**Kick-off: CNC router for carving stone**

Memorial masons and stone workshops want to carve granite and marble reliefs, and to round and carve columns, on one machine. We will build a heavy-duty stone carving router with one spindle and a removable rotary axis. Plan for 200 machines a year. It is a mid-price product: cost counts, but a machine that wears out in wet grit won't sell.

**Work**
- Tool travel 1300 x 2500 mm, over flat work up to 300 mm high.
- Table load 2000 kg, spread out. Blocks come by crane. Slabs up to 500 kg are pushed on from the front by hand.
- Columns up to 300 mm in diameter, 1500 mm long and 290 kg, turned at up to 10 rpm.
- Customers' M10 clamping sets must fit the table.

**Performance**
- Spindle 4.5 kW, up to 24,000 rpm.
- 35 m/min along and across the bed, 6 m/min vertically.
- Cutter and steady side load together count as 5 kg (50 N) at the tool.
- Two-shift duty, with cutting water and stone slurry running all the time.
- A stop or a power cut must not let the tool drop into the work.

**Site**
- Floor space 2.6 x 4.0 m and height 2.1 m, without the supply lines.
- Mass up to 2200 kg, so that customers' fork trucks can place it.
- 380 V three-phase, up to 10 kVA. The control cabinet and the water units stand apart and belong to another project. Our wiring and hoses end on the machine's left side.

**Making it**
We are an ordinary machine builder, with milling, sheet metal, turning, welding, sawing and painting in house. Outside firms offer castings, forgings, mouldings, extrusions, plating, circuit boards and standard motion parts.

---

## What the stone asks of the machine

The cutting force is small, 50 N. Mass, water and grit shape the machine.

- A 2000 kg granite block 300 mm high covers about 2.5 m², so the table load really is spread.
- I estimate 30 kg for slide and spindle, 80 kg with the saddle and 315 kg with the gantry.
- Relief work reverses constantly. I ask for 2 m/s² on every linear axis.
- A column 20 mm off centre needs 290 x 9.81 x 0.02 = 57 N m, plus 7.5 N m for cutting at 150 mm radius.

## Where the height goes

| Choice | Taken | Rejected, and why |
|---|---|---|
| What moves lengthwise | Gantry | A moving table sweeps 2.64 + 2.5 = 5.1 m; the floor allows 4.0 m |
| Gantry support | Raised walls, table sunk between them | Low rails need moving gantry legs about 400 mm taller, which bend at each reversal and add mass to the drives |
| Walls | Welded tube | Solid mineral casting of the same outline weighs about 1020 kg against 460 kg, and takes the machine to about 2460 kg |
| Long drive | Rack and pinion | A 32 mm screw 2.7 m long is safe to about 600 rpm; even a 25 mm lead needs 1400 rpm |
| Pinion drive | 5:1 toothed belt | Direct drive gives 4 / 0.0239 = 167 N a side, too little for 315 kg |
| Spindle cooling | Water | A fan would draw in wet grit |

The table top lies 332 mm above the floor and the Y rails stand at 700 mm. With Z raised, the tool tip is at 690 mm: 358 mm over the table and 20 mm over a 300 mm column centred at 520 mm. The column clears the tailstock's round rails by 7 mm, so one of full size must be set true to less than that before it turns; the 20 mm in the torque sum above is only a reserve.

## A base that carries weight and sheds water

Three 180 x 280 x 8 tubes lie across the floor. Two walls of 150 x 100 x 8 tube stand on them. Cross members and a central spine carry the table between the legs.

The densest load, a 2000 kg block 1.3 m wide and 1.9 m long, puts about 6.1 kN on a cross member. Even without the spine's help it sees 6100 x (1640/4 - 1300/8) / 37,800 = 40 MPa. The aluminium table profiles see about 6 MPa between bearers.

A stainless tray lies under the table. The bearers are welded inside it, so no screw pierces it. PVC strips form the surface, and neighbouring profiles form 12 mm T-slots for M10 bolts. The screws clamp the profiles through steel sleeves, which leave the PVC free to grow.

Five acetal wheels stand 6 mm above the table for slabs. If an uneven slab rests on two, each takes 2.5 kN and its axle sleeve about 120 MPa.

## Keeping the tool stiff below the beam

The beam is a 150 x 280 x 8 tube. The saddle's 80 kg bends it about 0.006 mm at mid-span (FL³/48EI).

The Z plate is the softer link. Alone, 200 x 20 mm gives I = 0.13 x 10⁶ mm⁴. Two 15 x 70 ribs on its edges make a channel of 2.2 x 10⁶ mm⁴, 17 times as stiff.

## Force needed and force given

- **Y:** 315 x 2 + 50 = 680 N plus seal drag. Two motors give 2 x 790 N (4 N m x 5 x 0.95 / 0.0239). One on each side keeps the gantry square when the saddle is at one end. At 2 m/s² the tipping couple adds only about 170 N a block; size 30 blocks carry tens of kilonewtons.
- **X:** 80 x 2 + 50 = 210 N plus drag, against 790 N.
- **Z:** 30 x (9.81 + 2) + 50 = 404 N, against 2200 N from a 25 x 10 ball screw. Two angular-contact bearings hold the screw both ways. The weight turns it with 0.47 N m; the spring-applied brake holds 4 N m.
- **Rotary:** 65 N m, against 130 N m through an 80:1 worm gearbox. Two opposed taper roller bearings carry the chuck.

At 35 m/min the Y and X motors turn at 1167 rpm. Their torque there must be measured.

## Pieces, materials and processes

| Family | Material | Process and what it asks |
|---|---|---|
| Legs, walls, beam | S235 tube | Sawn and welded; square cuts, no moulds at 200 a year |
| Rail and rack seats | S235 flat bar | Welded on with 5 mm to spare, then milled |
| Tray, bearers | 304 | Bent sheet and flat bar, welded; bearers milled with the rail seats |
| Table | 6063 profile, PVC | Extruded and sawn; routed |
| Covers, chain trays, brackets | DC01, some S235 or 304 | Laser cut, bent; all but the 304 powder-coated |
| Wheel forks | S355, 4 mm | Laser cut, bent |
| Saddle, Z plate, supports, reducers | 6061 | Milled, anodised; light where it moves |
| Spindle clamp | A356 | Sand cast, 1° draft, then bored and slit |
| Headstock, tailstock | Cast iron | Sand cast, 1° draft, then bored |
| Shafts, quill, tailstock cap | C45 | Turned |

Rails, racks, ball screw, motors, spindle, gearbox, chuck, bearings, bellows and drag chains are bought.

## Keeping grit out

Pleated bellows close both Y guides and the beam's front and top. The Y bellows have 68 folds, which open to at most 40 mm each. Their screws stand in tabs outside the cloth. A hand pump feeds four distributors, which oil the twelve guide blocks of X, Y and Z, the three racks and the ball nut.

## Wires and water come in apart

Power and signals enter at a connector on the middle leg, water at a manifold on the front leg. One drag chain runs outside the left wall, another behind the beam, and a conduit loops from the head to the slide. The right Y motor's cable crosses inside the hollow beam. The brake has its own 24 V core through the safety relay, so a stop applies it whatever the board does.

## Building and servicing

1. Weld the base, mill its seats and bearers in one set-up, paint.
2. Fit panels, table and wheels, then the rotary unit, built aside.
3. Fit Y rails, racks and carriages; lower the beam onto the carriages' dowels and bolt it; set the Y reducers into mesh.
4. Fit saddle, ball screw unit, X reducer, Z rails, Z plate and spindle.
5. Fit end covers, bellows, head cover and drag chains.

The head cover lifts off with everything wired, because its hatch carries the conduit. Six table clamps and one plug free the rotary unit.

## Check against the brief

- **Travel 1300 x 2500:** met. The first 22 mm lies ahead of the table's edge, where Z must be limited to clear the tray's rim.
- **Work 300 mm high:** met, 358 mm under the tip.
- **Table 2000 kg:** met by calculation, 40 MPa against S235's 235. **Slabs 500 kg:** met by calculation for the steel, 120 MPa against about 200 for 304; the acetal wheels under an uneven slab are to be tested.
- **Column:** met for size if it runs true enough to clear the rails, with 1590 mm between jaw tips and centre, but a column thicker than the 160 mm chuck needs a spigot cut on its end. Whether masons can bring blanks with that spigot, roughed round to under 314 mm, is still to be asked of the buyer; 290 kg and 10 rpm to be tested.
- **M10 clamps:** met; the 12 mm slots widen to 22 mm below, for 18 mm heads.
- **Spindle:** met by the bought unit's rating, 4.5 kW and 24,000 rpm.
- **35 and 6 m/min:** to be tested.
- **50 N at the tool:** met for drive force; deflection to be tested.
- **Two shifts in slurry:** to be tested. The tailstock's round rails lie bare and need a cover, which isn't in the model yet.
- **No drop:** the brake holds 8 times the load; how far the tool sinks while it closes is to be tested.
- **Space:** met, about 2.28 x 3.57 m and 1.82 m high, against 2.6 x 4.0 and 2.1 m.
- **Mass:** to be tested; I estimate about 1900 kg. A truck's forks pass between the legs but meet the spine 100 mm below the side rails, so packing for the lift must be designed.
- **Supply:** 7 kW, within 10 kVA only if the cabinet keeps a power factor of at least 0.7; its project must confirm that. **Connections on the left side:** met, at the left ends of the middle and front legs.
- **Mid-price:** not costed; bought parts and shop hours must be added up before release.

Weak spots that stay open:

- Worm backlash of 15 to 30 arc minutes is 0.7 to 1.3 mm at the surface of a 300 mm column. Finishing cuts must load it one way; where carving can't, the axis needs a low-backlash gearbox.
- The walls overhang the rear leg by 580 mm, because the gantry runs on behind the tool. I estimate about 0.04 mm of sag there, still to be measured; if it shows in the work, the walls need a rear foot.
- The motors have no encoders, so a stall loses position. Whether the buyer would pay for closed-loop ones is still to be asked.
- The frame needs stress relief before milling, and that step has no supplier yet; one must be found first.
- The legs lie straight on the floor, without levelling feet, so the machine must be shimmed level on site, or feet added if customers won't do that.

design.py (build123d, millimetres) builds the pieces and their assembly, and ends with product, the parts list, where each made piece names the folder of its shop programs. Its other words: bodies: what moves as one, the first standing still; joins: how the copies of a body hold; joints: a tree, each at 0 in the pose drawn; stops: copies that meet at the end of a range; loops: pins that close a linkage; couples: gears, screws, belts and cables; followers: pushed along until they touch; cables: drawn only; order: each copy with the way it comes from, and how far; show: about six seconds of the product at work; slings: cloth or cord fast to two bodies; carries: the load of its use; yearly: how many are made in a year; spec: the ratings, loads, sizes and flows of such a product; drives: what moves each axis; tools: tool points with their payload; tolerances: datums, sizes and fits that matter, by piece. Part 1 of 5:

FILE: design.py
"""Heavy-duty stone carving router: sunken bed, moving gantry, one spindle and a rotary axis.

x runs across the bed, y along it from the front leg's face, z up from the floor.
The control cabinet is a unit of its own: the machine's wiring ends at the base connector.
"""

import math
from contextlib import contextmanager
from functools import partial

from build123d import *


def row(count, pitch, middle=0):
    return [middle + (i - (count - 1) / 2) * pitch for i in range(count)]


def grid(across, along, x=0, y=0):
    return [(u, v) for u in row(2, across, x) for v in row(2, along, y)]


def polar(radius, *angles):
    return [(radius * math.cos(math.radians(a)), radius * math.sin(math.radians(a))) for a in angles]


UP, DOWN, RIGHT, LEFT, BACK, FRONT = (0, 0, 1), (0, 0, -1), (1, 0, 0), (-1, 0, 0), (0, 1, 0), (0, -1, 0)
SIDES = (1, -1)  # right, left
HAND = {1: "Right", -1: "Left"}

# ISO metric screws. Short ones are bought with a locking patch; the others on moving links, shafts and the table go in with thread locker
PITCH = {4: 0.7, 5: 0.8, 6: 1, 8: 1.25, 10: 1.5, 12: 1.75, 16: 2}
CLEAR = {4: 4.5, 5: 5.5, 6: 6.6, 8: 9, 10: 11, 12: 13.5}
HEAD = {4: 7, 5: 8.5, 6: 10, 8: 13, 10: 16, 12: 18}
COUNTERBORE = {5: (10, 6), 6: (11, 7), 8: (15, 9)}
COUNTERSINK = {8: 17.92}  # ISO 10642
CLINCH_HOLE = 6.4  # M5 self-clinching nut
LEAD_IN, DOWEL_D, DOWEL_IN, SWITCH_PITCH = 0.5, 8, 12, 1
DOWEL_SLOT = (DOWEL_D + 0.04, 1)  # wide, between its centres: of two dowels one locates in a hole, the other only clocks in this
SHEAR_DOWEL = (10, 24)  # takes a blow off the screws beside it
PRESS, JOURNAL_PRESS = 0.02, 0.01  # interference of the bearing rings: N7 seats and large m5 journals; small m5 journals
KEY_DEPTH, HUB_KEYWAY = {6: 3.5, 8: 4}, {6: 2.8, 8: 3.3}  # DIN 6885, by the key's width

Y_RANGE, X_RANGE, Z_RANGE = (-850, 1650), (-650, 650), (-250, 120)  # the tip goes from 12 under the table's top to 20 over a 300 column

# Base
HALF, WALL_W, TUBE_R, CAP_T = 970, 150, 12, 6
WALL_X, INNER = HALF - WALL_W / 2, HALF - WALL_W
LEG_W, LEG_H, LEG_WALL, LEG_PITCH = 180, 280, 8, 1380
LEG_L, LEG_Y = 2 * (HALF - CAP_T), row(3, LEG_PITCH, LEG_PITCH + LEG_W / 2)
BAY = LEG_PITCH - LEG_W
RAIL_H, FRAME_WALL = 70, 6
CROSS_W, SPINE = 100, 100
WALL_Y, WALL_TUBE, WALL_WALL, UPRIGHT_PITCH, WINDOW_H = 30, 100, 8, 1130, 205
WALL_L = 3 * UPRIGHT_PITCH + WALL_TUBE
WALL_END, WALL_H = WALL_Y + WALL_L, 2 * WALL_TUBE + WINDOW_H
WALL_TOP, WINDOW_Z = LEG_H + WALL_H, LEG_H + WALL_H / 2
UPRIGHT_Y = row(4, UPRIGHT_PITCH, WALL_Y + WALL_L / 2)
WINDOW_L, WINDOW_Y = UPRIGHT_PITCH - WALL_TUBE, row(3, UPRIGHT_PITCH, WALL_Y + WALL_L / 2)
SKIM, SHOULDER_H = 5, 3  # milled off each seat after welding; the datum edge that a rail is set against

# Covers of the base
SHEET, LINER_T, BRACKET_T = 1.5, 2, 3
PANEL_SET, PANEL_DEPTH, PANEL_SCREW = 3, 32, (22, 60)  # behind the wall's face; flange; screw depth and height
LINER_Y, LINER_L, LINER_Z = (960, 2666), 1704, (344, 683)
LINER_HOLES = [(y, z) for y in row(4, 530) for z in (361, 640)]
POST_W, POST_FACE, POST_Y, POST_Z = 186, 144, (-40, -5, 85, 105), (283, 832, 858)
POST_SCREW_Y, POST_SCREW_Z = 96, (330, 510, 650)
REAR_CAP_T, REAR_CAP_D, REAR_CAP_HOLES = 2, 70, [(x, z) for x in (-40, 40) for z in (50, WALL_H - 50)]
GUIDE, GUIDE_WALL, GUIDE_Y = 25, 3, (88, WALL_END)
GUIDE_L, GUIDE_MID, GUIDE_HOLE = GUIDE_Y[1] - GUIDE_Y[0], sum(GUIDE_Y) / 2, 16
GUIDE_HOLES = row(6, 660)

# Table
TRAY_T, TRAY_H, RIM_W, RIM_H, RIM_WALL, RIM_R = 3, 32, 30, 50, 3, 5
TABLE_Y, STRIP_L, STRIP_PITCH, SLOT_W, STRIP_T = LEG_Y[1], 1320, 265, 12, 20
STRIP_W, STRIP_X, ENTRY = STRIP_PITCH - SLOT_W, row(5, STRIP_PITCH), (6, 50)
PROFILE_W, PROFILE_H, PROFILE_WALL, PROFILE_LIP = 243, 21, 4, 6  # neighbours form a 12 mm T-slot with a 22 mm undercut
BEARER_L, BEARER_W, BEARER_T = 1280, 40, 8
TABLE_SEAT, TABLE_SLEEVE, SLEEVE_FLANGE, TABLE_PLAY = 10, 10, (16, 2), 1  # the screws clamp the profiles through sleeves, round which the PVC can grow
TABLE_ROWS, TABLE_SCREW_X = (45, 625, 1205), 85
TABLE_HOLES = [x + s * TABLE_SCREW_X for x in STRIP_X for s in SIDES]
PROFILE_Z = LEG_H + TRAY_T + BEARER_T
TABLE_Z = PROFILE_Z + PROFILE_H + STRIP_T
TRAY_L, TRAY_HALF = 2 * STRIP_L + 4, INNER - 3
DRAIN_AT, DRAIN_D, DRAIN_BORE, DRAIN_L = (740, 1050), 50, 42, 55
WHEEL_X, WHEEL_Y, WHEEL_D, WHEEL_W, AXLE_Z, AXLE_D = row(5, 270), 52, 44, 30, 36, 10
FORK_T, FORK_L, FORK_GAP, FORK_HOLES, SLEEVE_BORE = 4, 76, 31, (-30, 30), 6.2

# Profile rails to the HG standard: rail width, height, hole pitch, screw, counterbore; block width, length, height, floor, hole square
HG30 = dict(w=28, h=26, pitch=80, screw=8, seat=(14, 12), block=60, length=97, top=45, floor=6, square=40)
HG25 = dict(w=23, h=22, pitch=60, screw=6, seat=(11, 9), block=48, length=84, top=40, floor=5.5, square=35)
RACK_W, RACK_H, RACK_PITCH, RACK_HOLE = 18.5, 20, 125, 9  # module 1.5, to the pitch line
PINION_D, PINION_W = 47.75, 24  # 30 helical teeth

# Y axis
Y_RAIL_X, Y_RAIL_MID, Y_RAIL_L, Y_SEAT = 868, 1800, 3080, (36, 15)
Y_RAIL_HOLES = row(39, HG30["pitch"])
Y_RACK_X, Y_RACK_MID, Y_RACK_L, Y_RACK_SEAT = 902, 1905, 2625, (20, 25)
Y_RACK_HOLES = row(21, RACK_PITCH)
Y_SEAT_PARTS = 3
Y_SEAT_L, Y_RACK_SEAT_L = len(Y_RAIL_HOLES) * HG30["pitch"] / Y_SEAT_PARTS, Y_RACK_L / Y_SEAT_PARTS
Y_RAIL_Z = WALL_TOP + Y_SEAT[1]
Y_BLOCKS = (1186, 1612)

# End stops, and steel dogs for the home switches. A crash at rapid speed, 30 J a side on Y and 15 J on X, squeezes a buffer by a quarter
BUFFER, Z_BUFFER, RING_BUFFER, OVERTRAVEL = (30, 40, 8, 10), (20, 25, 6, 8), (26, 39, 25), 8  # across, high, stud, its length; bore, across, high
Y_STOP = dict(size=(90, 25, 70), holes=[(-30, 0), (18, 0)], sunk=13, screw=70, dowel=(-6, 0), dowel_in=12, buffer=54)
X_STOP = dict(size=(40, 50, 34), holes=[(0, -14), (0, 14)], sunk=9, screw=35, dowel=(-10, 0), dowel_in=8, buffer=18)
DOG_L, DOG_W, DOG_HOLES, Y_DOG_H, X_DOG_H, SWITCH_GAP = 20, 36, (-11, 11), 50, 30, 2

# Belt reducer, the same on both Y drives and on X
CASE_X, CASE_W, CASE_H, CASE_FLOOR, CASE_R, LID_T = (-78, 172), 144, 52, 18, 12, 16
CENTRES, POCKET_R = 119, (66, 22)  # belt 500-5M
BIG_PULLEY, SMALL_PULLEY, PULLEY_Z, BELT_W, BELT_T = 126.2, 24.3, (21, 49), 25, 1.2  # 80 and 16 teeth, 5M
MOUNT_HOLES, MESH_SLOT = [(x, y) for x in (-62, 154) for y in (-62, 62)], 4
LID_HOLES, LID_DOWELS = [(x, y) for x in (-40, 105) for y in (-65, 65)], [(50, -63), (50, 63)]
RACK_DROP, PINION_Z, PINION_BORE, SHAFT_D, KEY = 55, -52, 18, 20, (6, 6, 18)
TAPER_BUSH, BUSH_SCREWS = (35.3, 38.4, 22), [(0, -18.5), (0, 18.5)]  # size 1108: across its two ends, long
KEY_Z = (PINION_Z + PINION_W / 2, PULLEY_Z[0] + TAPER_BUSH[2] / 2)
SHAFT_HOLE, SHAFT_TAP, SHIM = 60, 14, (28, 40, 0.3)  # the shim is chosen to leave the shaft no end float
BELT_WINDOW, BELT_WINDOW_X = (100, 24), 54
BELT_TAKE_UP = 1  # the motor shifts this far each way, on M5 screws in its 6.6 holes, to tension the belt
B6204, B6203, B6004 = (20, 28.6, 47, 14), (17, 24.4, 40, 12), (20, 27, 42, 12)  # bore, inner ring, outside, width
B7204, B32008 = (20, 30, 47, 14), (40, 53, 68, 19)
MOTOR_W, MOTOR_L, BRAKE_L, MOTOR_PILOT, MOTOR_SHAFT, MOTOR_FLANGE = 86, 118, 42, 73, (14, 37), 10  # NEMA 34
MOTOR_HOLES = grid(69.6, 69.6)

# Gantry
COVER_X, COVER_W, COVER_Y, COVER_L, COVER_STEP = 835, 300, 1135, 530, 285
COVER_Z, COVER_H, COVER_LOW = 737, 408, 255
COVER_SIDE_SCREWS, COVER_FRONT_SCREW = (1190, 1375), 1032
SKIRT_Z, SKIRT_SCREWS = (695, 763), row(3, 213, COVER_Y + COVER_L / 2)
Y_STOP_Y = (Y_RANGE[1] - Y_RANGE[0] + COVER_L + Y_STOP["size"][0]) / 2 + OVERTRAVEL + BUFFER[1]
CARRIAGE_T, CARRIAGE_Z = 20, Y_RAIL_Z + HG30["top"]
CARRIAGE_TOP, CARRIAGE_X, CARRIAGE_Y = CARRIAGE_Z + CARRIAGE_T, COVER_X + SHEET, COVER_Y + SHEET
CARRIAGE_W, CARRIAGE_L = COVER_W - 2 * SHEET, COVER_L - 2 * SHEET - 1
Y_PINION = (Y_RACK_X + RACK_W + PINION_D / 2, 1505)
Y_SWITCH, CABLE_HOLE, CABLE_HOLE_D, INNER_HOLE = (930, 1155), (1070, 1365), 70, (1470, 925)
GLAND_PLATE, GLAND_SLOT, GLAND_SCREWS = (100, 26), 82, [(17, y) for y in (-30, 30)]
CARRIAGE_EARTHS, OILER_AT, OILER_HOLES = [(1115, 1305), (1040, 1300)], (-700, 830), grid(100, 40)
BOARD_AT, BOARD, BOARD_T, BOARD_HOLES, SPACER_H = (1085, 1225), (64, 114), 1.6, grid(50, 100), 12
BOX, BOX_WALL, BOX_LID, BOX_GLAND_H, SPACER_STUD = (76, 126, 46), 2.5, 10, 16, 10
BOARD_Z = CARRIAGE_TOP + BOX_WALL + SPACER_H
PLUGS = {"trunk": (0, 45), "X": (-17, 28), "Z": (17, 28), "left Y": (-17, -28), "right Y": (17, -28), "brake": (0, -45)}
FOOT_T, FOOT_X, FOOT_Y, FOOT_L, FOOT_NOTCH = 20, (870, 1018), 1295, 240, (32, 42)
FOOT_BOLTS, FOOT_DOWELS = [[(x, y) for x in across for y in row(2, 200, FOOT_Y)] for across in ((925, 1000), (962,))]
BEAM_D, BEAM_H, BEAM_WALL, BEAM_L = 150, 280, 8, 2000
BEAM_Z = CARRIAGE_TOP + FOOT_T
BEAM_TOP = BEAM_Z + BEAM_H

# Head, from the Z plate back to the beam
PLATE_Y, PLATE_W, PLATE_T, PLATE_Z = 1065, 200, 20, (820, 1346)
RIB_T, RIB_Y, RIB_L, RIB_SCREW_Y, RIB_SCREWS = 15, (1070, 1140), 492, 1078, row(11, 46)  # along both edges of the Z plate, behind the head cover
RIB_Z = PLATE_Z[1] - RIB_L / 2
RISER = (25, 20)
Z_RAIL_Y = PLATE_Y + PLATE_T + HG25["top"]
SADDLE_Y, SADDLE_T, SADDLE_W, SADDLE_Z = Z_RAIL_Y + RISER[1], 25, 210, (780, 1147, 1505)
SADDLE_BACK = SADDLE_Y + SADDLE_T
X_RAIL_Y, X_SEAT, X_RAIL_L, X_RAIL_Z = SADDLE_BACK + HG25["top"], (30, 10), 1600, (850, 1030)
X_RAIL_HOLES, X_BLOCKS = row(27, HG25["pitch"]), (-55, 55)
BEAM_Y = X_RAIL_Y + X_SEAT[1]
BEAM_BACK = BEAM_Y + BEAM_D
X_RACK_Y, X_RACK_L, X_RACK_SEAT, X_RACK_HOLES = 1238, 1500, (20, 20), row(12, RACK_PITCH)
X_RACK_Z = BEAM_TOP + X_RACK_SEAT[1]
X_PINION_Y = X_RACK_Y + RACK_W + PINION_D / 2
X_STOP_AT, X_SWITCH, SHELF_EARTHS = (811, 985), (-92, 1290), [(88, 1385), (88, 1310)]
Y_SWITCH_Z, X_SWITCH_Z = WALL_TOP + Y_DOG_H + SWITCH_GAP, BEAM_TOP + X_DOG_H + SWITCH_GAP
STRIKER_L = 2 * (X_STOP_AT[0] - X_STOP["size"][0] / 2 - BUFFER[1] - OVERTRAVEL - X_RANGE[1])
STRIKER, STRIKER_SCREWS, STRIKER_DOWEL = (45, 30), (-30, 30), 47
SHELF_T, SHELF_L, SHELF_TOP, SHELF_SCREWS = 20, 300, X_RACK_Z + RACK_DROP, (-90, -30, 30, 90)
SHELF_Z = SHELF_TOP - SHELF_T
CHEEK_T, CHEEK_SCREWS = 3, [(SADDLE_Y + 6, 800), (SADDLE_Y + 6, 1090), (1444, SHELF_TOP - SHELF_T / 2)]
TROUGH_L, TROUGH_Y, TROUGH_Z, TROUGH_HOLES, TROUGH_SCREW_Z = 1636, 1153, (760, 777, 824), row(6, 310), 812
Z_RAIL_X, Z_RAIL_MID, Z_RAIL_L, Z_BLOCKS = 65, 1130, 700, (1100, 1285)
Z_RAIL_HOLES = row(12, HG25["pitch"], -10)
SCREW_Y, SCREW_D, SCREW_LEAD = SADDLE_Y - 30, 25, 10  # ball screw 2510
SUPPORT_W, SUPPORT_FRONT, LOW_SUPPORT, TOP_SUPPORT = 78, 28, (837, 877), (1377, 1420.5)
LOW_SCREWS, LOW_DOWELS = [(x, 850) for x in (-26, 26)], [(x, 850) for x in (-10, 10)]
TOP_SCREWS, TOP_DOWELS = [(x, 1401) for x in (-29, 29)], [(x, TOP_SUPPORT[0] + 1.5 * DOWEL_D) for x in (-26, 26)]
TOP_DOWEL_DEPTH = DOWEL_IN + 1  # blind, clear of the bearings' seat
Z_BUFFERS, RING_SEAT = [(x, -17) for x in (-27, 27)], 8  # the nut's housing meets the pair, its flange the ring
SPLASH_Z, SPLASH_SCREWS = 776, [(x, 802) for x in (-25, 25)]
BEARING_CAP_T, BEARING_CAP_HOLES = 6, grid(62, 36)
BEARING_SHIM = (37, 46.9, 0.5)  # DIN 988, 37 x 47 d12; its thickness is chosen so that the cap nips the pair's outer rings
PAIR_TOP = TOP_SUPPORT[1] - BEARING_SHIM[2]
NUT_Z, NUT_BLOCK, NUT_D, NUT_FLANGE = (1160, 1220), (68, 24), 40, (62, 12)
NUT_HOLES, NUT_BLOCK_SCREWS = polar(25.5, 0, 45, 135, 180, 225, 315), grid(52, 20, y=1180)
MOUNT_W, MOUNT_Y, MOUNT_T, MOUNT_SCREWS = 110, 1072, 25, (-22, 22)
COUPLING, COUPLING_Z = (40, 50), 1465
Z_SWITCH = (0, NUT_Z[1] + NUT_FLANGE[1] + Z_RANGE[1] - 2)  # it sees the ball nut's steel flange
Z_SWITCH_Y = SCREW_Y + NUT_BLOCK[1] + SWITCH_GAP
HEAD_W, HEAD_BEVEL, HEAD_BACK, HEAD_TOP, HEAD_SLOPE = 270, 20, 1475, 1700, 82
HEAD_SKIRT, HEAD_WINDOW, HEAD_SCREW_Z = (1156, 830), (204, 1550), (1310, 1465)
HEAD_FIXING_Y, FITTING_Y, FITTING_D, HEAD_CONDUIT_D = SADDLE_Y + SADDLE_T / 2, 1270, 32, 32
HEAD_STAY, STAY_SCREWS, PLATE_CLIP = (1352, 1211), (85, 98), (-44, 1163)
HEAD_NOTCH = (88, 1400, 1376)  # the rear right corner is open beyond this x and y, up to this z
HATCH_W, HATCH_Y, HATCH_LAP, HATCH_WING = 124, 1240, 20, (122, 1310)
HATCH_SCREW_X, HATCH_SCREW_Y, HATCH_SCREW_Z = (-72, 72), 1235, row(3, 200, 1385)

# Spindle
SPINDLE_Y, SPINDLE_D, SPINDLE_Z, TOOL_TIP = 978, 100, (650, 714, 998), 570
CLAMP_Z, CLAMP_H, CLAMP_R, CLAMP_BASE, CLAMP_LUG, CLAMP_SLIT = 833, 118, 63, (180, 20), (40, 86), 3
CLAMP_BACK, CLAMP_NECK = PLATE_Y - SPINDLE_Y, 70
CLAMP_SCREWS, PINCH_Y, PINCH_Z = grid(156, 78), -72, (-34, 34)
NOZZLE_AT, NOZZLE_T, NOZZLE_SCREWS = (98, 1000), 3, (50, 66)
CLAMP_EARTH_X, DRAFT = -55, 1
CUTTING_HOSE, COOLANT_HOSE, SOCKET_DEPTH = 8, 10, 16  # PU tube 8 x 6 and 10 x 7, in push-in fittings
NIPPLES, NIPPLE_H, VALVE_H = [(x, -18) for x in (-30, 30)], 24, 62

# Bellows
Y_PLEAT, X_PLEAT, Z_PLEAT, CLOTH, FRAME_T = 24, 26, 18, 1, 3  # at the end of travel no fold opens further than twice its pleat less 8
Y_BELLOWS_W, Y_BELLOWS_Z, Y_FOLDS, Y_BELLOWS_HOLES = 142, (695, 835), 68, [(-45, 845), (45, 845)]
X_BELLOWS_Y, X_BELLOWS_Z, X_FOLDS = (1158, 1405), (766, 1040, 1138), 32
X_BELLOWS_HOLES = [(SADDLE_Y + 6, 860), (SADDLE_Y + 6, 1040), (1412, SHELF_TOP - SHELF_T / 2)]  # in tabs outside the cloth
X_BELLOWS_X = SADDLE_W / 2 + CHEEK_T
Z_FOLDS, Z_BELLOWS_HOLES, Z_BELLOWS_Z = 15, (-44, 44), (PLATE_Z[1] - 8, SADDLE_Z[2] - 2, SADDLE_Z[2] + MOUNT_T / 2)

# Drag chains: first pin, and the heading of each link from the moving end to the fixed one
LINK, LINK_W, LINK_R, LINK_FOOT, LINK_HOLES = 70, 70, 22, 30, (-12, 12)
X_CHAIN_Y, X_CHAIN_START = 1459, (172, 1331)
X_CHAIN = [-11, -13, -18, -18, -18, -21, -21, -35, -88, -148] + [-180] * 7
Y_CHAIN_X, Y_CHAIN_START = -CABLE_HOLE[0], (-1230, 689)  # outside the left wall
Y_CHAIN = [0] * 8 + list(range(-20, -180, -20)) + [-180] * 14


def chain_pins(start, headings, pitch=LINK):
    pins = [start]
    for step in polar(pitch, *headings):
        pins.append((pins[-1][0] + step[0], pins[-1][1] + step[1]))
    return pins


X_PINS, Y_PINS = chain_pins(X_CHAIN_START, X_CHAIN), chain_pins(Y_CHAIN_START, Y_CHAIN)
X_TRAY_Z, X_TRAY_X, X_TRAY_HOLES, X_TRAY_SCREW_Z = X_PINS[-1][1] - LINK_FOOT, (-560, 825), row(5, 320), 975
Y_TRAY_Z, Y_TRAY_Y, Y_TRAY_HOLES = Y_PINS[-1][1] - LINK_FOOT, (150, 1750), row(4, 500)
Y_DRIVER_Y = -Y_CHAIN_START[0] - LINK / 2
CHAIN_BRACKET_T, CHAIN_BRACKET_Y, CHAIN_BRACKET_SCREWS = 6, (HEAD_NOTCH[1] + 2, 1484), [(90, 1430), (90, 1458)]

# The left ends of the legs take the wires at the middle one and the water at the front one
CONNECTOR_Y, CONNECTOR_Z, CONNECTOR_HOLES, BASE_EARTH = LEG_Y[1], 150, grid(130, 52), (LEG_Y[1] + 60, 218)  # heavy connector, size 24B
MANIFOLD_Z, MANIFOLD_HOLES, MANIFOLD_PORTS, MANIFOLD_HOSES = 150, (-53, 53), row(4, 22), 2 * [CUTTING_HOSE] + 2 * [COOLANT_HOSE]

# Oil: a metering distributor under each carriage, behind the saddle and behind the Z plate
DISTRIBUTOR, DISTRIBUTOR_HOLES, OIL_PORTS, PORT_OUT, OIL_D = (52, 18, 12), (-21, 21), row(4, 8), 16, 4
CARRIAGE_OIL, SADDLE_OIL, PLATE_OIL = (1000, 1440), (0, 1260), (66, 1180)
OIL_WAY_Y, OIL_WAY_D, RACK_DRIP, DRIP_D = SADDLE_BACK + 13, 18, (90, X_RACK_Y + RACK_W), 7

# Rotary axis
BED_W, BED_T, BED_Y = 210, 10, (245, 2500)
BED_TOP, A_Z = TABLE_Z + BED_T, 520
TENONS, TENON, EAR = [(STRIP_PITCH / 2, y) for y in (760, 2400)], (SLOT_W, 40), 20  # two dowels in a table slot set the axis parallel to Y
BED_EARTH, A_SOCKET, A_SOCKET_D = (88, 2455), (190, 40), 25
CENTRE_H = A_Z - BED_TOP
ROUND_X, ROUND_MID, ROUND_L, ROUND_D, ROUND_H, BUSH_TOP, BUSH_L = 72, 1150, 1800, 20, 27, 50, 96  # SBR20 rail and long block
ROUND_HOLES, BUSH_HOLES = [(x, y) for x in (-15, 15) for y in row(9, 200)], grid(35, 70)
ROUND_SCREW, ROUND_WASHER = 4, (4.3, 9, 0.8)  # the rail's 5.5 holes leave room for the error of its pitch over 1600
TAIL_Y, TAIL_L, TAIL_R, TAIL_FOOT, TAIL_WEB = 735, 180, 36, (96, 20), 28
SLIDE_W, SLIDE_L, SLIDE_T, BUSH_Y, TAIL_RANGE = 196, 280, 15, (-75, 75), (-385, 1085)
LOCK_BLOCK, LOCK_BORE, LOCK_SLOT, LOCK_SCREWS = (48, 50, 14), 20.1, 14, grid(35, 34)  # wide, long, its floor; one grips each rail
STOP_DOWEL, STOP_DOWEL_Y = (10, 60), 110  # hangs from the slide and meets a screw's head at each end
TAIL_MID, TAIL_H, TAIL_SCREWS = TAIL_Y + TAIL_L / 2, CENTRE_H - BUSH_TOP - SLIDE_T, grid(68, 120)
QUILL_D, QUILL_L, QUILL_BACK, QUILL_TRAVEL, QUILL_DOG, QUILL_LOCK = 40, 165, 20, 40, 140, 160
QUILL_RANGE = (-3, QUILL_TRAVEL)  # wound right back, the feed screw's nose pushes the centre out of its taper
QUILL_SLOT, QUILL_SLOT_Z = (6.1, 3, QUILL_RANGE[1] - QUILL_RANGE[0] + 6.1), QUILL_DOG - QUILL_BACK - sum(QUILL_RANGE) / 2
FEED_JOURNAL, FEED_COLLAR, FEED_NOSE = 14, (26, 4, 10), (12, 28)
FEED_D, FEED_L, FEED_TAP, MT3 = 16, 80, 64, (23.83, 19.81, 80)  # Morse taper 3
TAIL_CAP_T, TAIL_CAP_HOLES, TAIL_SEAT, TAPER_DRILL = 14, polar(28, 90, 210, 330), (42, 36), (19.8, 84)
HANDWHEEL_D, HUB_L, HUB_BORE, HANDWHEEL_DISH = 160, 28, 12, 20
HEADSTOCK_Y, HEADSTOCK_L, HEADSTOCK_R, HEADSTOCK_FOOT = 2340, 140, 55, (144, 25)
REAR_CLAMP_Y = (2150, HEADSTOCK_Y + 10)  # against the quill's thrust, one pair holds down the rails' end and one the headstock's foot
TABLE_CLAMPS, TABLE_CLAMP = [(1, 560), (-1, 670), *[(s, y) for y in REAR_CLAMP_Y for s in SIDES]], (70, 25, 30)
HEADSTOCK_BORE, GEARBOX_BORE = 60, 25
HEADSTOCK_SCREWS, SEAL, ADAPTER_SCREWS = grid(100, 90), (50, 68, 8), polar(45.5, 45, 135, 225, 315)
ADAPTER_X, ADAPTER_Z, ADAPTER_T, GEARBOX_HOLES = (-90, 222), (-115, 92), 12, grid(110, 104)
GEARBOX_L, WORM_AT, GEARBOX_INPUT, HOOD_L, HOOD_SCREWS = 112, (62, -63), 95, 132, (-90, 60)
A_KEY, GEARBOX_KEY, NOSE_PRESS = (8, 7, 20), (8, 7, 56), 0.05  # the chuck flange is shrunk on; its key only clocks it
FLANGE_T, NOSE_D, CHUCK_D, CHUCK_REGISTER, CHUCK_HOLES = 20, 35, 160, (130, 4), polar(71, 30, 150, 270)  # K11-160; it grips a thicker column by a spigot on its end
FLANGE_Y, A_SWITCH_Z = -15, 405  # the chuck flange's back, from the headstock's face
FLAG, A_BRACKET_T = (16, 6.4, 12), 2  # the home switch sees the head of a steel M10 bolt: across, high, its shank
A_SWITCH_FACE = A_Z - CHUCK_D / 2 - FLAG[1] - SWITCH_GAP


# Features


def at(point, way):
    return Plane(origin=point, z_dir=way).location


def block(x0, x1, y0, y1, z0, z1, mode=Mode.ADD):
    with Locations((min(x0, x1), min(y0, y1), min(z0, z1))):
        Box(abs(x1 - x0), abs(y1 - y0), abs(z1 - z0), align=Align.MIN, mode=mode)


def rods(points, way, d, length, mode=Mode.ADD):
    with Locations(*[at(p, way) for p in points]):
        Cylinder(d / 2, length, align=(Align.CENTER, Align.CENTER, Align.MIN), mode=mode)


def holes(points, way, d, depth):
    rods(points, way, d, depth, Mode.SUBTRACT)


def turned(*profile):
    """The solid that (diameter, z) points sweep round z."""
    return Solid.revolve(Face(Wire.make_polygon([(d / 2, 0, z) for d, z in profile])), 360, Axis.Z)


def bores(points, way, *profile):
    """Stepped holes: (diameter, depth) points from the mouth inward."""
    with Locations(*[at(p, way) for p in points]):
        add(turned((0, 0), *profile, *[(0, profile[-1][1])] * bool(profile[-1][0])), mode=Mode.SUBTRACT)


def blind_taps(points, way, d, thread):
    core, floor = d - PITCH[d], thread + 3 * PITCH[d]
    bores(points, way, (d, 0), (d, thread), (core, thread), (core, floor), (0, floor + 0.3 * core))


def blind_dowel_holes(points, way, depth):
    drill, floor = DOWEL_D - 0.2, depth + 2
    bores(points, way, (DOWEL_D, 0), (DOWEL_D, depth), (drill, depth), (drill, floor), (0, floor + 2.3))


def dowel_slot(point, way, along, depth):
    """Its length lies on the line through both dowels."""
    width, travel = DOWEL_SLOT
    with BuildSketch(Plane(point, x_dir=along, z_dir=way)) as slot:
        SlotCenterToCenter(travel, width)
    extrude(slot.sketch, amount=depth, mode=Mode.SUBTRACT)


def sunk_holes(points, way, d, depth, seat=None):
    wide, deep = seat or COUNTERBORE[d]
    bores(points, way, (wide, 0), (wide, deep), (CLEAR[d], deep), (CLEAR[d], depth))


def seat(point, way, d, depth, *beyond):
    bores([point], way, (d + 2 * LEAD_IN, 0), (d, LEAD_IN), (d, depth), *beyond)


def tube(plane, w, h, wall, length, r=TUBE_R):
    with BuildSketch(plane) as section:
        RectangleRounded(w, h, r)
        RectangleRounded(w - 2 * wall, h - 2 * wall, r - wall, mode=Mode.SUBTRACT)
    extrude(section.sketch, amount=length / 2, both=True)


def outline(plane, points, radii=0):
    """A face through corner points, each rounded to its radius."""
    radii = [radii] * len(points) if isinstance(radii, (int, float)) else radii
    face = Face(Wire.make_polygon(points))
    for r in set(radii) - {0}:
        corners = [Vector(p) for p, own in zip(points, radii) if own == r]
        face = face.fillet_2d(r, [v for v in face.vertices() if any((Vector(v) - c).length < 1e-6 for c in corners)])
    return plane * face


def prism(plane, points, length, radii=0, mode=Mode.ADD):
    extrude(outline(plane, points, radii), amount=length, dir=plane.z_dir, mode=mode)


def fold(plane, path, t, length):
    """Sheet of thickness t to the left of the path, bent at each corner to an inside radius of t."""
    path = [Vector(p) for p in path]
    ways = [(b - a).normalized() for a, b in zip(path, path[1:])]
    lefts = [Vector(-w.Y, w.X) for w in ways]
    mitres = [lefts[0], *[(a + b) / (1 + a.dot(b)) for a, b in zip(lefts, lefts[1:])], lefts[-1]]
    radii = [0, *[2 * t if a.cross(b).Z > 0 else t for a, b in zip(ways, ways[1:])], 0]
    far = [p + m * t for p, m in zip(path, mitres)]
    prism(plane, path + far[::-1], length, radii + [3 * t - r if r else 0 for r in radii[::-1]])


def along_x(x):
    """Sketch in y and z, extrude toward +x."""
    return Plane.YZ.offset(x)


def along_y(y):
    """Sketch in x and z, extrude toward -y."""
    return Plane.XZ.offset(-y)


def key_slot(plane, key, depth):
    with BuildSketch(plane) as slot:
        SlotOverall(key[2], key[0])
    extrude(slot.sketch, amount=-depth, mode=Mode.SUBTRACT)


# Base weldment


def make_leg(wheels=False):
    with BuildPart() as leg:
        tube(Plane.YZ, LEG_W, LEG_H, LEG_WALL, LEG_L)
        if wheels:
            holes([(x, WHEEL_Y + y - LEG_Y[0], LEG_H / 2) for x in WHEEL_X for y in FORK_HOLES], DOWN, 6, LEG_WALL)
    return leg.part


def make_front_leg():
    return make_leg(wheels=True)


def make_leg_cap(connector=False, manifold=False):
    with BuildPart() as cap:
        with BuildSketch():
            RectangleRounded(LEG_W, LEG_H, TUBE_R)
        extrude(amount=CAP_T)
        if connector:
            holes([(x, y + CONNECTOR_Z - LEG_H / 2, CAP_T) for x, y in CONNECTOR_HOLES], DOWN, 5, CAP_T)
            holes([(BASE_EARTH[0] - CONNECTOR_Y, BASE_EARTH[1] - LEG_H / 2, CAP_T)], DOWN, 6, CAP_T)
        if manifold:
            holes([(0, MANIFOLD_Z + z - LEG_H / 2, CAP_T) for z in MANIFOLD_HOLES], DOWN, 5, CAP_T)
    return cap.part


def make_manifold_cap():
    return make_leg_cap(manifold=True)


def make_connector_cap():
    return make_leg_cap(connector=True)


def make_side_rail():
    with BuildPart() as rail:
        tube(Plane.XZ, WALL_W, RAIL_H, FRAME_WALL, BAY)
    return rail.part


def make_cross_member():
    with BuildPart() as member:
        tube(Plane.YZ, CROSS_W, RAIL_H, FRAME_WALL, 2 * INNER)
    return member.part


def make_spine():
    with BuildPart() as spine:
        tube(Plane.XZ, SPINE, SPINE, FRAME_WALL, BAY)
    return spine.part


def make_rim():
    with BuildPart() as rim:
        tube(Plane.YZ, RIM_W, RIM_H, RIM_WALL, 2 * INNER, r=RIM_R)
    return rim.part


def make_wall_tube(side, top):
    """Origin: the middle of its front end."""
    middle = WALL_TOP - WALL_TUBE / 2 if top else LEG_H + WALL_TUBE / 2
    own = lambda z: abs(z - middle) < WALL_TUBE / 2
    with BuildPart() as wall:
        tube(along_y(WALL_L / 2), WALL_W, WALL_TUBE, WALL_WALL, WALL_L)
        liners = [(-side * WALL_W / 2, c + y - WALL_Y, z - middle) for c in LINER_Y for y, z in LINER_HOLES if own(z)]
        holes(liners, (side, 0, 0), 5, WALL_WALL)
        for s in SIDES:
            holes([(s * WALL_W / 2, POST_SCREW_Y - WALL_Y, z - middle) for z in POST_SCREW_Z if own(z)], (-s, 0, 0), 5, WALL_WALL)
        if top:
            guides = [(s * (WALL_W / 2 - GUIDE_HOLE), GUIDE_MID + y - WALL_Y, WALL_TUBE / 2) for s in SIDES for y in GUIDE_HOLES]
            holes(guides, DOWN, 5, WALL_WALL)
            dog = [(side * (Y_SWITCH[0] - WALL_X), Y_SWITCH[1] + Y_RANGE[0] + y - WALL_Y, WALL_TUBE / 2) for y in DOG_HOLES]
            holes(dog, DOWN, 5, WALL_WALL)
        elif side < 0:
            holes([(-WALL_W / 2, sum(Y_TRAY_Y) / 2 + y - WALL_Y, 0) for y in Y_TRAY_HOLES], RIGHT, 6, WALL_WALL)
    return wall.part


def make_right_top_tube():
    return make_wall_tube(1, True)


def make_left_top_tube():
    return make_wall_tube(-1, True)


def make_right_bottom_tube():
    return make_wall_tube(1, False)


def make_left_bottom_tube():
    return make_wall_tube(-1, False)


def make_upright(post=0):
    """+x is the wall's outer side. post: the side whose front post it carries."""
    x = WALL_W / 2 - PANEL_SET - PANEL_SCREW[0]
    with BuildPart() as upright:
        tube(Plane.XY, WALL_W, WALL_TUBE, WALL_WALL, WINDOW_H)
        for s in SIDES:
            holes([(x, s * WALL_TUBE / 2, z * PANEL_SCREW[1]) for z in SIDES], (0, -s, 0), 5, WALL_WALL)
            if post:
                holes([(s * WALL_W / 2, post * (POST_SCREW_Y - UPRIGHT_Y[0]), POST_SCREW_Z[1] - WINDOW_Z)], (-s, 0, 0), 5, WALL_WALL)
    return upright.part


def make_right_front_upright():
    return make_upright(1)


def make_left_front_upright():
    return make_upright(-1)


def make_wall_end():
    with BuildPart() as plate:
        prism(Plane.XY, [(-WALL_W / 2, 0), (WALL_W / 2, 0), (WALL_W / 2, WALL_H), (-WALL_W / 2, WALL_H)], CAP_T, 4)
        holes([(x, y, CAP_T) for x, y in REAR_CAP_HOLES], DOWN, 6, CAP_T)
    return plate.part


def make_seat_bar(size, length, pitch, d, rail=None):
    """A flat bar along x, milled and tapped after welding. A rail is set against the shoulder on its -y side."""
    w, top = size
    with BuildPart() as bar:
        block(-length / 2, length / 2, -w / 2, w / 2, 0, top)
        if rail:
            block(-length / 2, length / 2, -w / 2, -rail["w"] / 2, top, top + SHOULDER_H)
        holes([(x, 0, top) for x in row(round(length / pitch), pitch)], DOWN, d, top)
    return bar.part


def make_y_rail_seat():
    return make_seat_bar(Y_SEAT, Y_SEAT_L, HG30["pitch"], 8, HG30)


def make_y_stop_seat():
    l, (w, top) = Y_STOP["size"][0], Y_SEAT
    with BuildPart() as bar:
        block(-l / 2, l / 2, -w / 2, w / 2, 0, top)
        holes([(x, y, top) for x, y in Y_STOP["holes"]], DOWN, 8, top)
        holes([(*Y_STOP["dowel"], top)], DOWN, SHEAR_DOWEL[0], top)
    return bar.part


def make_y_rack_seat():
    return make_seat_bar(Y_RACK_SEAT, Y_RACK_SEAT_L, RACK_PITCH, 6)


def make_x_rail_seat():
    return make_seat_bar(X_SEAT, X_RAIL_L, HG25["pitch"], 6, HG25)


def make_x_rack_seat():
    return make_seat_bar(X_RACK_SEAT, X_RACK_L, RACK_PITCH, 6)


# Covers and fittings of the base


def make_side_panel():
    """A shallow pan; its face lies on x = 0 and looks toward +x."""
    l, h, back, bend = WINDOW_L / 2, WINDOW_H / 2 - 0.5, -PANEL_DEPTH, 2 * SHEET + 1
    with BuildPart() as panel:
        fold(Plane.XY.offset(bend - h), [(back, -l), (0, -l), (0, l), (back, l)], SHEET, 2 * (h - bend))
        fold(along_y(l - bend), [(-16, -h), (0, -h), (0, h), (-16, h)], SHEET, 2 * (l - bend))
        for s in SIDES:
            holes([(-PANEL_SCREW[0], s * l, z * PANEL_SCREW[1]) for z in SIDES], (0, -s, 0), CLEAR[5], SHEET)
    return panel.part


def make_liner():
    """The wall's inner skin, on x = 0; its lip drips into the tray."""
    h, lip = LINER_Z[1] - LINER_Z[0], 12
    with BuildPart() as liner:
        fold(along_y(LINER_L / 2), [(-lip, -lip), (0, 0), (0, h)], LINER_T, LINER_L)
        holes([(0, y, z - LINER_Z[0]) for y, z in LINER_HOLES], LEFT, CLEAR[5], LINER_T)
    return liner.part


def make_post():
    """The shell of a wall's front cover; origin under the middle of its face."""
    w, f, grip = POST_W / 2, POST_FACE / 2, WALL_W / 2 + SHEET
    _, corner, back, tail = [y - POST_Y[0] for y in POST_Y]
    _, low, top = [z - POST_Z[0] for z in POST_Z]
    half = [(f, 0), (w, corner), (w, back), (grip, back), (grip, tail)]
    bevel = math.hypot(w - f, corner)
    with BuildPart() as post:
        fold(Plane.XY, [(-x, y) for x, y in half[::-1]] + half, SHEET, top - SHEET)
        block(-f, f, 0, 3, low - 2.2, top, Mode.SUBTRACT)
        block(-w, w, 0, corner + 4, top - 3, top, Mode.SUBTRACT)
        for s in SIDES:
            face = Plane((s * f, 0, 0), x_dir=(s * (w - f), corner, 0), z_dir=(corner, -s * (w - f), 0))
            prism(face.offset(-5), [(-4, low - 2.2), (2, low - 2.2), (bevel - 1.5, top - 3), (-4, top - 3)], 10, mode=Mode.SUBTRACT)
            holes([(s * grip, POST_SCREW_Y - POST_Y[0], z - POST_Z[0]) for z in POST_SCREW_Z], (-s, 0, 0), CLEAR[5], SHEET)
    return post.part


def make_post_cap():
    """Bevel, top and back of the post; origin at the middle of its top rear edge."""
    w, f, narrow = POST_W / 2, POST_FACE / 2, WALL_W / 2 - 0.5
    front, corner, drop = POST_Y[0] - POST_Y[2], POST_Y[1] - POST_Y[2], POST_Z[2] - POST_Z[1]
    skirt, slope = WALL_TOP + GUIDE + 30 - POST_Z[2], math.hypot(corner - front, drop)
    with BuildPart() as cap:
        fold(along_x(-w), [(0, skirt), (0, 0), (corner, 0), (front, -drop)], SHEET, POST_W)
        face = Plane((0, front, -drop), x_dir=RIGHT, z_dir=(0, -drop, corner - front))
        for s in SIDES:
            block(s * narrow, s * w, -2 * SHEET - 1, 0, skirt, 0, Mode.SUBTRACT)
            prism(face.offset(-5), [(s * f, 0), (s * w, slope - 2), (s * w, 0)], 10, mode=Mode.SUBTRACT)
        holes([(x, 0, z - POST_Z[2]) for x, z in Y_BELLOWS_HOLES], FRONT, CLINCH_HOLE, SHEET)
    return cap.part


def make_rear_cap():
    """A pan that opens toward the front; origin on the wall's end, under its middle."""
    w, h, t, front = POST_W / 2, POST_Z[2] - LEG_H, REAR_CAP_T, REAR_CAP_T - REAR_CAP_D
    low, bend = POST_Z[0] - LEG_H, 2 * t + 0.5
    with BuildPart() as cap:
        fold(Plane.XY.offset(low), [(w, front), (w, t), (-w, t), (-w, front)], t, h - bend - low)
        fold(along_x(bend - w), [(t, low), (t, h), (front, h)], t, 2 * (w - bend))
        block(-w, w, front, t - bend, h - t, h)
        for s in SIDES:
            block(s * (w - t), s * w, front, t - bend, low, h - t - 0.5)
        holes([(x, 0, z) for x, z in REAR_CAP_HOLES], BACK, CLEAR[6], t)
        holes([(x, 0, z - LEG_H) for x, z in Y_BELLOWS_HOLES], BACK, CLINCH_HOLE, t)
    return cap.part


def make_bellows_guide():
    with BuildPart() as guide:
        t = GUIDE_WALL
        prism(along_x(-GUIDE_L / 2), [(0, 0), (GUIDE, 0), (GUIDE, t), (t, t), (t, GUIDE), (0, GUIDE)], GUIDE_L)
        holes([(x, GUIDE_HOLE, 0) for x in GUIDE_HOLES], UP, CLEAR[5], t)
    return guide.part


def make_stop(stop):
    """Its buffer screws into the +x face."""
    l, w, h = stop["size"]
    with BuildPart() as body:
        block(-l / 2, l / 2, -w / 2, w / 2, 0, h)
        sunk_holes([(x, y, h) for x, y in stop["holes"]], DOWN, 8, h, (COUNTERBORE[8][0], stop["sunk"]))
        holes([(*stop["dowel"], h)], DOWN, SHEAR_DOWEL[0], h)
        blind_taps([(l / 2, 0, stop["buffer"])], LEFT, BUFFER[2], BUFFER[3] + 2)
    return body.part


def make_y_stop():
    return make_stop(Y_STOP)


def make_x_stop():
    return make_stop(X_STOP)


def make_dog(height):
    with BuildPart() as dog:
        block(-DOG_L / 2, DOG_L / 2, -DOG_W / 2, DOG_W / 2, 0, height)
        sunk_holes([(0, y, height) for y in DOG_HOLES], DOWN, 5, height)
    return dog.part


def make_y_dog():
    return make_dog(Y_DOG_H)


def make_x_dog():
    return make_dog(X_DOG_H)


# Table


def make_tray():
    """Half the table's length; the halves are butt-welded at y = 0, and the rims close its ends. No screw pierces it."""
    with BuildPart() as tray:
        fold(along_y(TRAY_L / 2), [(-TRAY_HALF, TRAY_H), (-TRAY_HALF, 0), (TRAY_HALF, 0), (TRAY_HALF, TRAY_H)], TRAY_T, TRAY_L / 2)
        holes([(*DRAIN_AT, 0)], UP, DRAIN_BORE, TRAY_T)
    return tray.part


def make_drain():
    with BuildPart() as drain:
        tube_wall = [(DRAIN_BORE, 0), (DRAIN_D - 2, 0), (DRAIN_D, 1), (DRAIN_D, DRAIN_L), (DRAIN_BORE, DRAIN_L)]
        add(turned(*tube_wall))
    return drain.part


def make_table_bearer():
    """Welded into the tray over a leg or cross member, and milled with the rail seats; the water runs round its ends."""
    with BuildPart() as bearer:
        block(-BEARER_L / 2, BEARER_L / 2, -BEARER_W / 2, BEARER_W / 2, 0, BEARER_T)
        holes([(x, 0, 0) for x in TABLE_HOLES], UP, 6, BEARER_T)
    return bearer.part


def make_table_profile():
    w, t = PROFILE_W / 2, PROFILE_WALL
    webs = [-w + t / 2, -TABLE_SCREW_X - 10, -TABLE_SCREW_X + 10, -25, 25, TABLE_SCREW_X - 10, TABLE_SCREW_X + 10, w - t / 2]
    with BuildPart() as profile:
        with BuildSketch(Plane.XZ):
            RectangleRounded(PROFILE_W, PROFILE_H, 1)
            with Locations((0, (PROFILE_H - PROFILE_LIP) / 2)):
                RectangleRounded(STRIP_W, PROFILE_LIP, 1)
            for a, b in zip(webs, webs[1:]):
                with Locations(((a + b) / 2, 0)):
                    RectangleRounded(b - a - t, PROFILE_H - 2 * t, 2, mode=Mode.SUBTRACT)
        extrude(amount=STRIP_L - ENTRY[1], both=True)
        holes([(x * TABLE_SCREW_X, s * y, PROFILE_H / 2) for x in SIDES for y in TABLE_ROWS for s in SIDES], DOWN, CLEAR[6], PROFILE_H)
    return profile.part


def make_table_strip():
    """Half the table's length; the notches at its outer end let the T-bolts in."""
    w, (notch, entry) = STRIP_W / 2, ENTRY
    half = [(w, 0.5), (w, STRIP_L - entry), (w - notch, STRIP_L - entry), (w - notch, STRIP_L)]
    with BuildPart() as strip:
        prism(Plane.XY, half + [(-x, y) for x, y in half[::-1]], STRIP_T, [0, 0, 5.5, 0, 0, 5.5, 0, 0])
        wide, narrow = SLEEVE_FLANGE[0] + 2 * TABLE_PLAY, TABLE_SLEEVE + 2 * TABLE_PLAY
        bores([(s * TABLE_SCREW_X, y, STRIP_T) for s in SIDES for y in TABLE_ROWS], DOWN, (wide, 0), (wide, TABLE_SEAT), (narrow, TABLE_SEAT), (narrow, STRIP_T))
    return strip.part


def make_wheel_fork():
    w, cheek, tip = FORK_GAP / 2 + FORK_T, 18, 10
    with BuildPart() as fork:
        fold(along_y(cheek), [(-w, AXLE_Z + tip), (-w, 0), (w, 0), (w, AXLE_Z + tip)], FORK_T, 2 * cheek)
        flat = w - 2 * FORK_T - 0.5
        prism(Plane.XY, [(-flat, -FORK_L / 2), (flat, -FORK_L / 2), (flat, FORK_L / 2), (-flat, FORK_L / 2)], FORK_T, 4)
        for s in SIDES:
            prism(along_x(-w), [(s * cheek, 12), (s * cheek, AXLE_Z + tip), (s * 7, AXLE_Z + tip)], 2 * w, mode=Mode.SUBTRACT)
        holes([(-w, 0, AXLE_Z)], RIGHT, CLEAR[6], 2 * w)
        holes([(0, y, 0) for y in FORK_HOLES], UP, CLEAR[6], FORK_T)
    return fork.part


def make_feed_wheel():
    with BuildPart() as wheel:
        with BuildSketch(Plane.XZ):
            with Locations(((WHEEL_D + AXLE_D) / 4, WHEEL_W / 2)):
                Rectangle((WHEEL_D - AXLE_D) / 2, WHEEL_W)
        revolve(axis=Axis.Z)
        fillet([e for e in wheel.edges().filter_by(GeomType.CIRCLE) if e.radius > AXLE_D], 2)
    return wheel.part


def make_wheel_sleeve():
    d = AXLE_D - 0.15
    with BuildPart() as sleeve:
        add(turned((SLEEVE_BORE, 0), (d, 0), (d, FORK_GAP - 0.3), (d - 0.6, FORK_GAP), (SLEEVE_BORE, FORK_GAP)))
    return sleeve.part

# Gantry


def make_carriage_plate():
    """Origin: the inner front corner, in the middle of the thickness. Both faces are milled; turned over, it fits the left side."""
    t = CARRIAGE_T
    top = lambda points: [(x - CARRIAGE_X, y - CARRIAGE_Y, t / 2) for x, y in points]
    with BuildPart() as plate:
        prism(Plane.XY.offset(-t / 2), [(0, 0), (CARRIAGE_W, 0), (CARRIAGE_W, CARRIAGE_L), (0, CARRIAGE_L)], t, 4)
        holes(top([p for y in Y_BLOCKS for p in grid(HG30["square"], HG30["square"], Y_RAIL_X, y)]), DOWN, CLEAR[8], t)
        holes(top(FOOT_BOLTS + [Y_SWITCH]), DOWN, 12, t)
        holes(top(FOOT_DOWELS), DOWN, 10, t)
        holes(top([Y_PINION]), DOWN, SHAFT_HOLE, t)
        holes(top([(Y_PINION[0] + x, Y_PINION[1] + y) for x, y in MOUNT_HOLES]), DOWN, 8, t)
        holes(top([CABLE_HOLE]), DOWN, CABLE_HOLE_D, t)
        holes(top([(BOARD_AT[0] + x, BOARD_AT[1] + y) for x, y in BOARD_HOLES]), DOWN, 4, t)
        holes(top([(x - Y_CHAIN_X, Y_DRIVER_Y) for x in LINK_HOLES]), DOWN, 5, t)
        holes(top([(CARRIAGE_X + x, INNER_HOLE[0] + y) for x, y in GLAND_SCREWS]), DOWN, 5, t)
        holes(top(CARRIAGE_EARTHS), DOWN, 6, t)
        holes(top([(CARRIAGE_OIL[0], CARRIAGE_OIL[1] + y) for y in DISTRIBUTOR_HOLES]), DOWN, 4, t)
        blind_taps([(0, y - CARRIAGE_Y, 0) for y in SKIRT_SCREWS], RIGHT, 5, 10)
        blind_taps([(CARRIAGE_W, y - CARRIAGE_Y, 0) for y in COVER_SIDE_SCREWS], LEFT, 5, 10)
        blind_taps([(COVER_FRONT_SCREW - CARRIAGE_X, 0, 0)], BACK, 5, 10)
    return plate.part


def make_beam_foot():
    """Origin: the middle of its sole's inner edge. The sole is milled after welding, with the X seats."""
    w, l, (x, y) = FOOT_X[1] - FOOT_X[0], FOOT_L / 2, FOOT_NOTCH
    half = [(w, l), (x, l), (x, l - y), (0, l - y)]
    top = lambda points: [(u - FOOT_X[0], v - FOOT_Y, FOOT_T) for u, v in points]
    with BuildPart() as foot:
        prism(Plane.XY, half + [(u, -v) for u, v in half[::-1]], FOOT_T, 6)
        holes(top(FOOT_BOLTS), DOWN, CLEAR[12], FOOT_T)
        holes(top(FOOT_DOWELS), DOWN, 10, FOOT_T)
    return foot.part


def make_beam():
    d, middle = BEAM_D / 2, BEAM_Z + BEAM_H / 2
    with BuildPart() as beam:
        tube(Plane.YZ, BEAM_D, BEAM_H, BEAM_WALL, BEAM_L)
        holes([(x, -d, TROUGH_SCREW_Z - middle) for x in TROUGH_HOLES], BACK, 5, BEAM_WALL)
        holes([(s * X_STOP_AT[0], -d, X_STOP_AT[1] + z - middle) for s in SIDES for _, z in X_STOP["holes"]], BACK, 8, BEAM_WALL)
        holes([(s * (X_STOP_AT[0] - X_STOP["dowel"][0]), -d, X_STOP_AT[1] - middle) for s in SIDES], BACK, SHEAR_DOWEL[0], BEAM_WALL)
        holes([(OILER_AT[0] + x, d, OILER_AT[1] + z - middle) for x, z in OILER_HOLES], FRONT, 4, BEAM_WALL)
        holes([(sum(X_TRAY_X) / 2 + x, d, X_TRAY_SCREW_Z - middle) for x in X_TRAY_HOLES], FRONT, 6, BEAM_WALL)
        holes([(X_SWITCH[0] + X_RANGE[0] + x, X_SWITCH[1] - BEAM_Y - d, BEAM_H / 2) for x in DOG_HOLES], DOWN, 5, BEAM_WALL)
    return beam.part


def make_bellows_trough():
    """Carries the X bellows' skirt; origin on the beam's face."""
    lip, (_, rim, top) = TROUGH_Y - BEAM_Y, [z - TROUGH_Z[0] for z in TROUGH_Z]
    with BuildPart() as trough:
        fold(along_x(-TROUGH_L / 2), [(lip, rim), (lip, 0), (0, 0), (0, top)], LINER_T, TROUGH_L)
        holes([(x, 0, TROUGH_SCREW_Z - TROUGH_Z[0]) for x in TROUGH_HOLES], FRONT, CLEAR[5], LINER_T)
    return trough.part


COVER_SECTION = [(COVER_L, 0), (COVER_L, COVER_LOW), (COVER_STEP, COVER_LOW), (COVER_STEP, COVER_H), (0, COVER_H), (0, 0)]


def make_right_cover_wrap():
    """Front, stepped top and back of a gantry end cover; origin at the cover's inner front corner."""
    with BuildPart() as wrap:
        fold(along_x(SHEET), COVER_SECTION, SHEET, COVER_W - 2 * SHEET)
        for y, way in ((0, BACK), (COVER_L, FRONT)):
            holes([(WALL_X + x - COVER_X, y, z - COVER_Z) for x, z in Y_BELLOWS_HOLES], way, CLINCH_HOLE, SHEET)
        holes([(COVER_FRONT_SCREW - COVER_X, 0, CARRIAGE_Z + CARRIAGE_T / 2 - COVER_Z)], BACK, CLEAR[5], SHEET)
    return wrap.part


def make_left_cover_wrap():
    with BuildPart() as wrap:
        add(mirror(make_right_cover_wrap(), about=Plane.YZ, mode=Mode.PRIVATE))
    return wrap.part


def cover_side():
    prism(Plane.YZ, COVER_SECTION, SHEET, [0, 2 * SHEET, SHEET, 2 * SHEET, 2 * SHEET, 0])


def make_cover_outer_side():
    with BuildPart() as side:
        cover_side()
        holes([(0, y - COVER_Y, CARRIAGE_Z + CARRIAGE_T / 2 - COVER_Z) for y in COVER_SIDE_SCREWS], RIGHT, CLEAR[5], SHEET)
    return side.part


def make_inner_side(cables):
    """Its openings run out downward, so that the cover lifts off past the beam and the cables."""
    y, z = INNER_HOLE[0] - COVER_Y, INNER_HOLE[1] - COVER_Z
    with BuildPart() as side:
        cover_side()
        block(0, SHEET, BEAM_Y - 2 - COVER_Y, BEAM_BACK + 2 - COVER_Y, 0, BEAM_TOP + 2 - COVER_Z, Mode.SUBTRACT)
        holes([(0, u - COVER_Y, v - COVER_Z) for u, v in X_BELLOWS_HOLES], RIGHT, CLINCH_HOLE, SHEET)
        holes([(0, u - COVER_Y, CARRIAGE_Z + CARRIAGE_T / 2 - COVER_Z) for u in SKIRT_SCREWS], RIGHT, CLEAR[5], SHEET)
        if cables:
            block(0, SHEET, y - GLAND_SLOT / 2, y + GLAND_SLOT / 2, 0, z, Mode.SUBTRACT)
            holes([(0, y, z)], RIGHT, GLAND_SLOT, SHEET)
    return side.part


def make_right_inner_side():
    return make_inner_side(cables=False)


def make_left_inner_side():
    return make_inner_side(cables=True)


def make_cover_skirt():
    """Hangs from an end cover's inner side down behind the bellows guide, and keeps the spray off rail and rack. Origin as for that side."""
    low, high = [z - COVER_Z for z in SKIRT_Z]
    with BuildPart() as skirt:
        prism(Plane.YZ, [(0, low), (COVER_L, low), (COVER_L, high), (0, high)], SHEET, 2)
        holes([(0, y - COVER_Y, CARRIAGE_Z + CARRIAGE_T / 2 - COVER_Z) for y in SKIRT_SCREWS], RIGHT, CLEAR[5], SHEET)
    return skirt.part


def make_gland_plate():
    """Stays on the left carriage with the cables and closes the cover's slot; origin at the carriage's inner edge."""
    (w, foot), z, t = GLAND_PLATE, INNER_HOLE[1] - CARRIAGE_TOP, BRACKET_T
    with BuildPart() as plate:
        fold(along_y(w / 2), [(-foot, 0), (0, 0), (0, z + w / 2)], t, w)
        holes([(0, 0, z)], LEFT, CABLE_HOLE_D, t)
        holes([(-x, y, 0) for x, y in GLAND_SCREWS], UP, CLEAR[5], t)
    return plate.part


def make_x_chain_tray():
    """Origin on the beam's back, level with the tray's floor."""
    l, middle, w = X_TRAY_X[1] - X_TRAY_X[0], sum(X_TRAY_X) / 2, X_CHAIN_Y + LINK_W / 2 + 8 - BEAM_BACK
    with BuildPart() as tray:
        fold(along_x(-l / 2), [(w, 24), (w, 0), (0, 0), (0, -50)], LINER_T, l)
        holes([(x, 0, X_TRAY_SCREW_Z - X_TRAY_Z) for x in X_TRAY_HOLES], BACK, CLEAR[6], LINER_T)
        holes([(X_PINS[-1][0] + LINK / 2 - middle, X_CHAIN_Y + y - BEAM_BACK, 0) for y in LINK_HOLES], DOWN, CLINCH_HOLE, LINER_T)
    return tray.part


def make_y_chain_tray():
    """Origin on the left wall's outer face, level with the tray's floor."""
    l, middle, w = Y_TRAY_Y[1] - Y_TRAY_Y[0], sum(Y_TRAY_Y) / 2, Y_CHAIN_X + HALF - LINK_W / 2 - 8
    screw, t = LEG_H + WALL_TUBE / 2 - Y_TRAY_Z, BRACKET_T
    with BuildPart() as tray:
        fold(along_y(l / 2), [(w, 30), (w, -t), (0, -t), (0, screw + 15)], t, l)
        holes([(0, y, screw) for y in Y_TRAY_HOLES], LEFT, CLEAR[6], t)
        holes([(Y_CHAIN_X + HALF + x, -Y_PINS[-1][0] - LINK / 2 - middle, 0) for x in LINK_HOLES], DOWN, CLINCH_HOLE, t)
    return tray.part


DRIVER_H = CARRIAGE_Z - Y_CHAIN_START[1] - LINK_FOOT


def make_chain_driver():
    with BuildPart() as driver:
        block(-25, 25, -10, 10, 0, DRIVER_H)
        holes([(x, 0, 0) for x in LINK_HOLES], UP, CLEAR[5], DRIVER_H)
    return driver.part


# Belt reducer: the pinion's axis is z, the motor stands on +x, z = 0 is the mounting face


def reducer_plate(height):
    with BuildSketch() as plate:
        with Locations((sum(CASE_X) / 2, 0)):
            RectangleRounded(CASE_X[1] - CASE_X[0], CASE_W, CASE_R)
        with Locations(*MOUNT_HOLES):
            SlotCenterToCenter(MESH_SLOT, CLEAR[8], mode=Mode.SUBTRACT)
    extrude(plate.sketch, amount=height)


def belt_loop(big, small):
    """The face round a circle on the pinion's axis and one on the motor's."""
    lean = math.degrees(math.acos((big - small) / CENTRES))
    (a, b), (c, d) = polar(big, lean, -lean), [(CENTRES + x, y) for x, y in polar(small, lean, -lean)]
    arcs = Edge.make_three_point_arc(a, (-big, 0), b), Edge.make_three_point_arc(d, (CENTRES + small, 0), c)
    return Face(Wire([arcs[0], Edge.make_line(b, d), arcs[1], Edge.make_line(c, a)]))


def make_reducer_housing():
    with BuildPart() as housing:
        reducer_plate(CASE_H)
        extrude(Pos(0, 0, CASE_FLOOR) * belt_loop(*POCKET_R), amount=CASE_H, dir=UP, mode=Mode.SUBTRACT)
        seat((0, 0, CASE_FLOOR), DOWN, B6204[2] - PRESS, B6204[3], (40, B6204[3]), (40, CASE_FLOOR))
        blind_taps([(x, y, CASE_H) for x, y in LID_HOLES], DOWN, 5, 12)
        blind_dowel_holes([(x, y, CASE_H) for x, y in LID_DOWELS], DOWN, DOWEL_IN)
    return housing.part
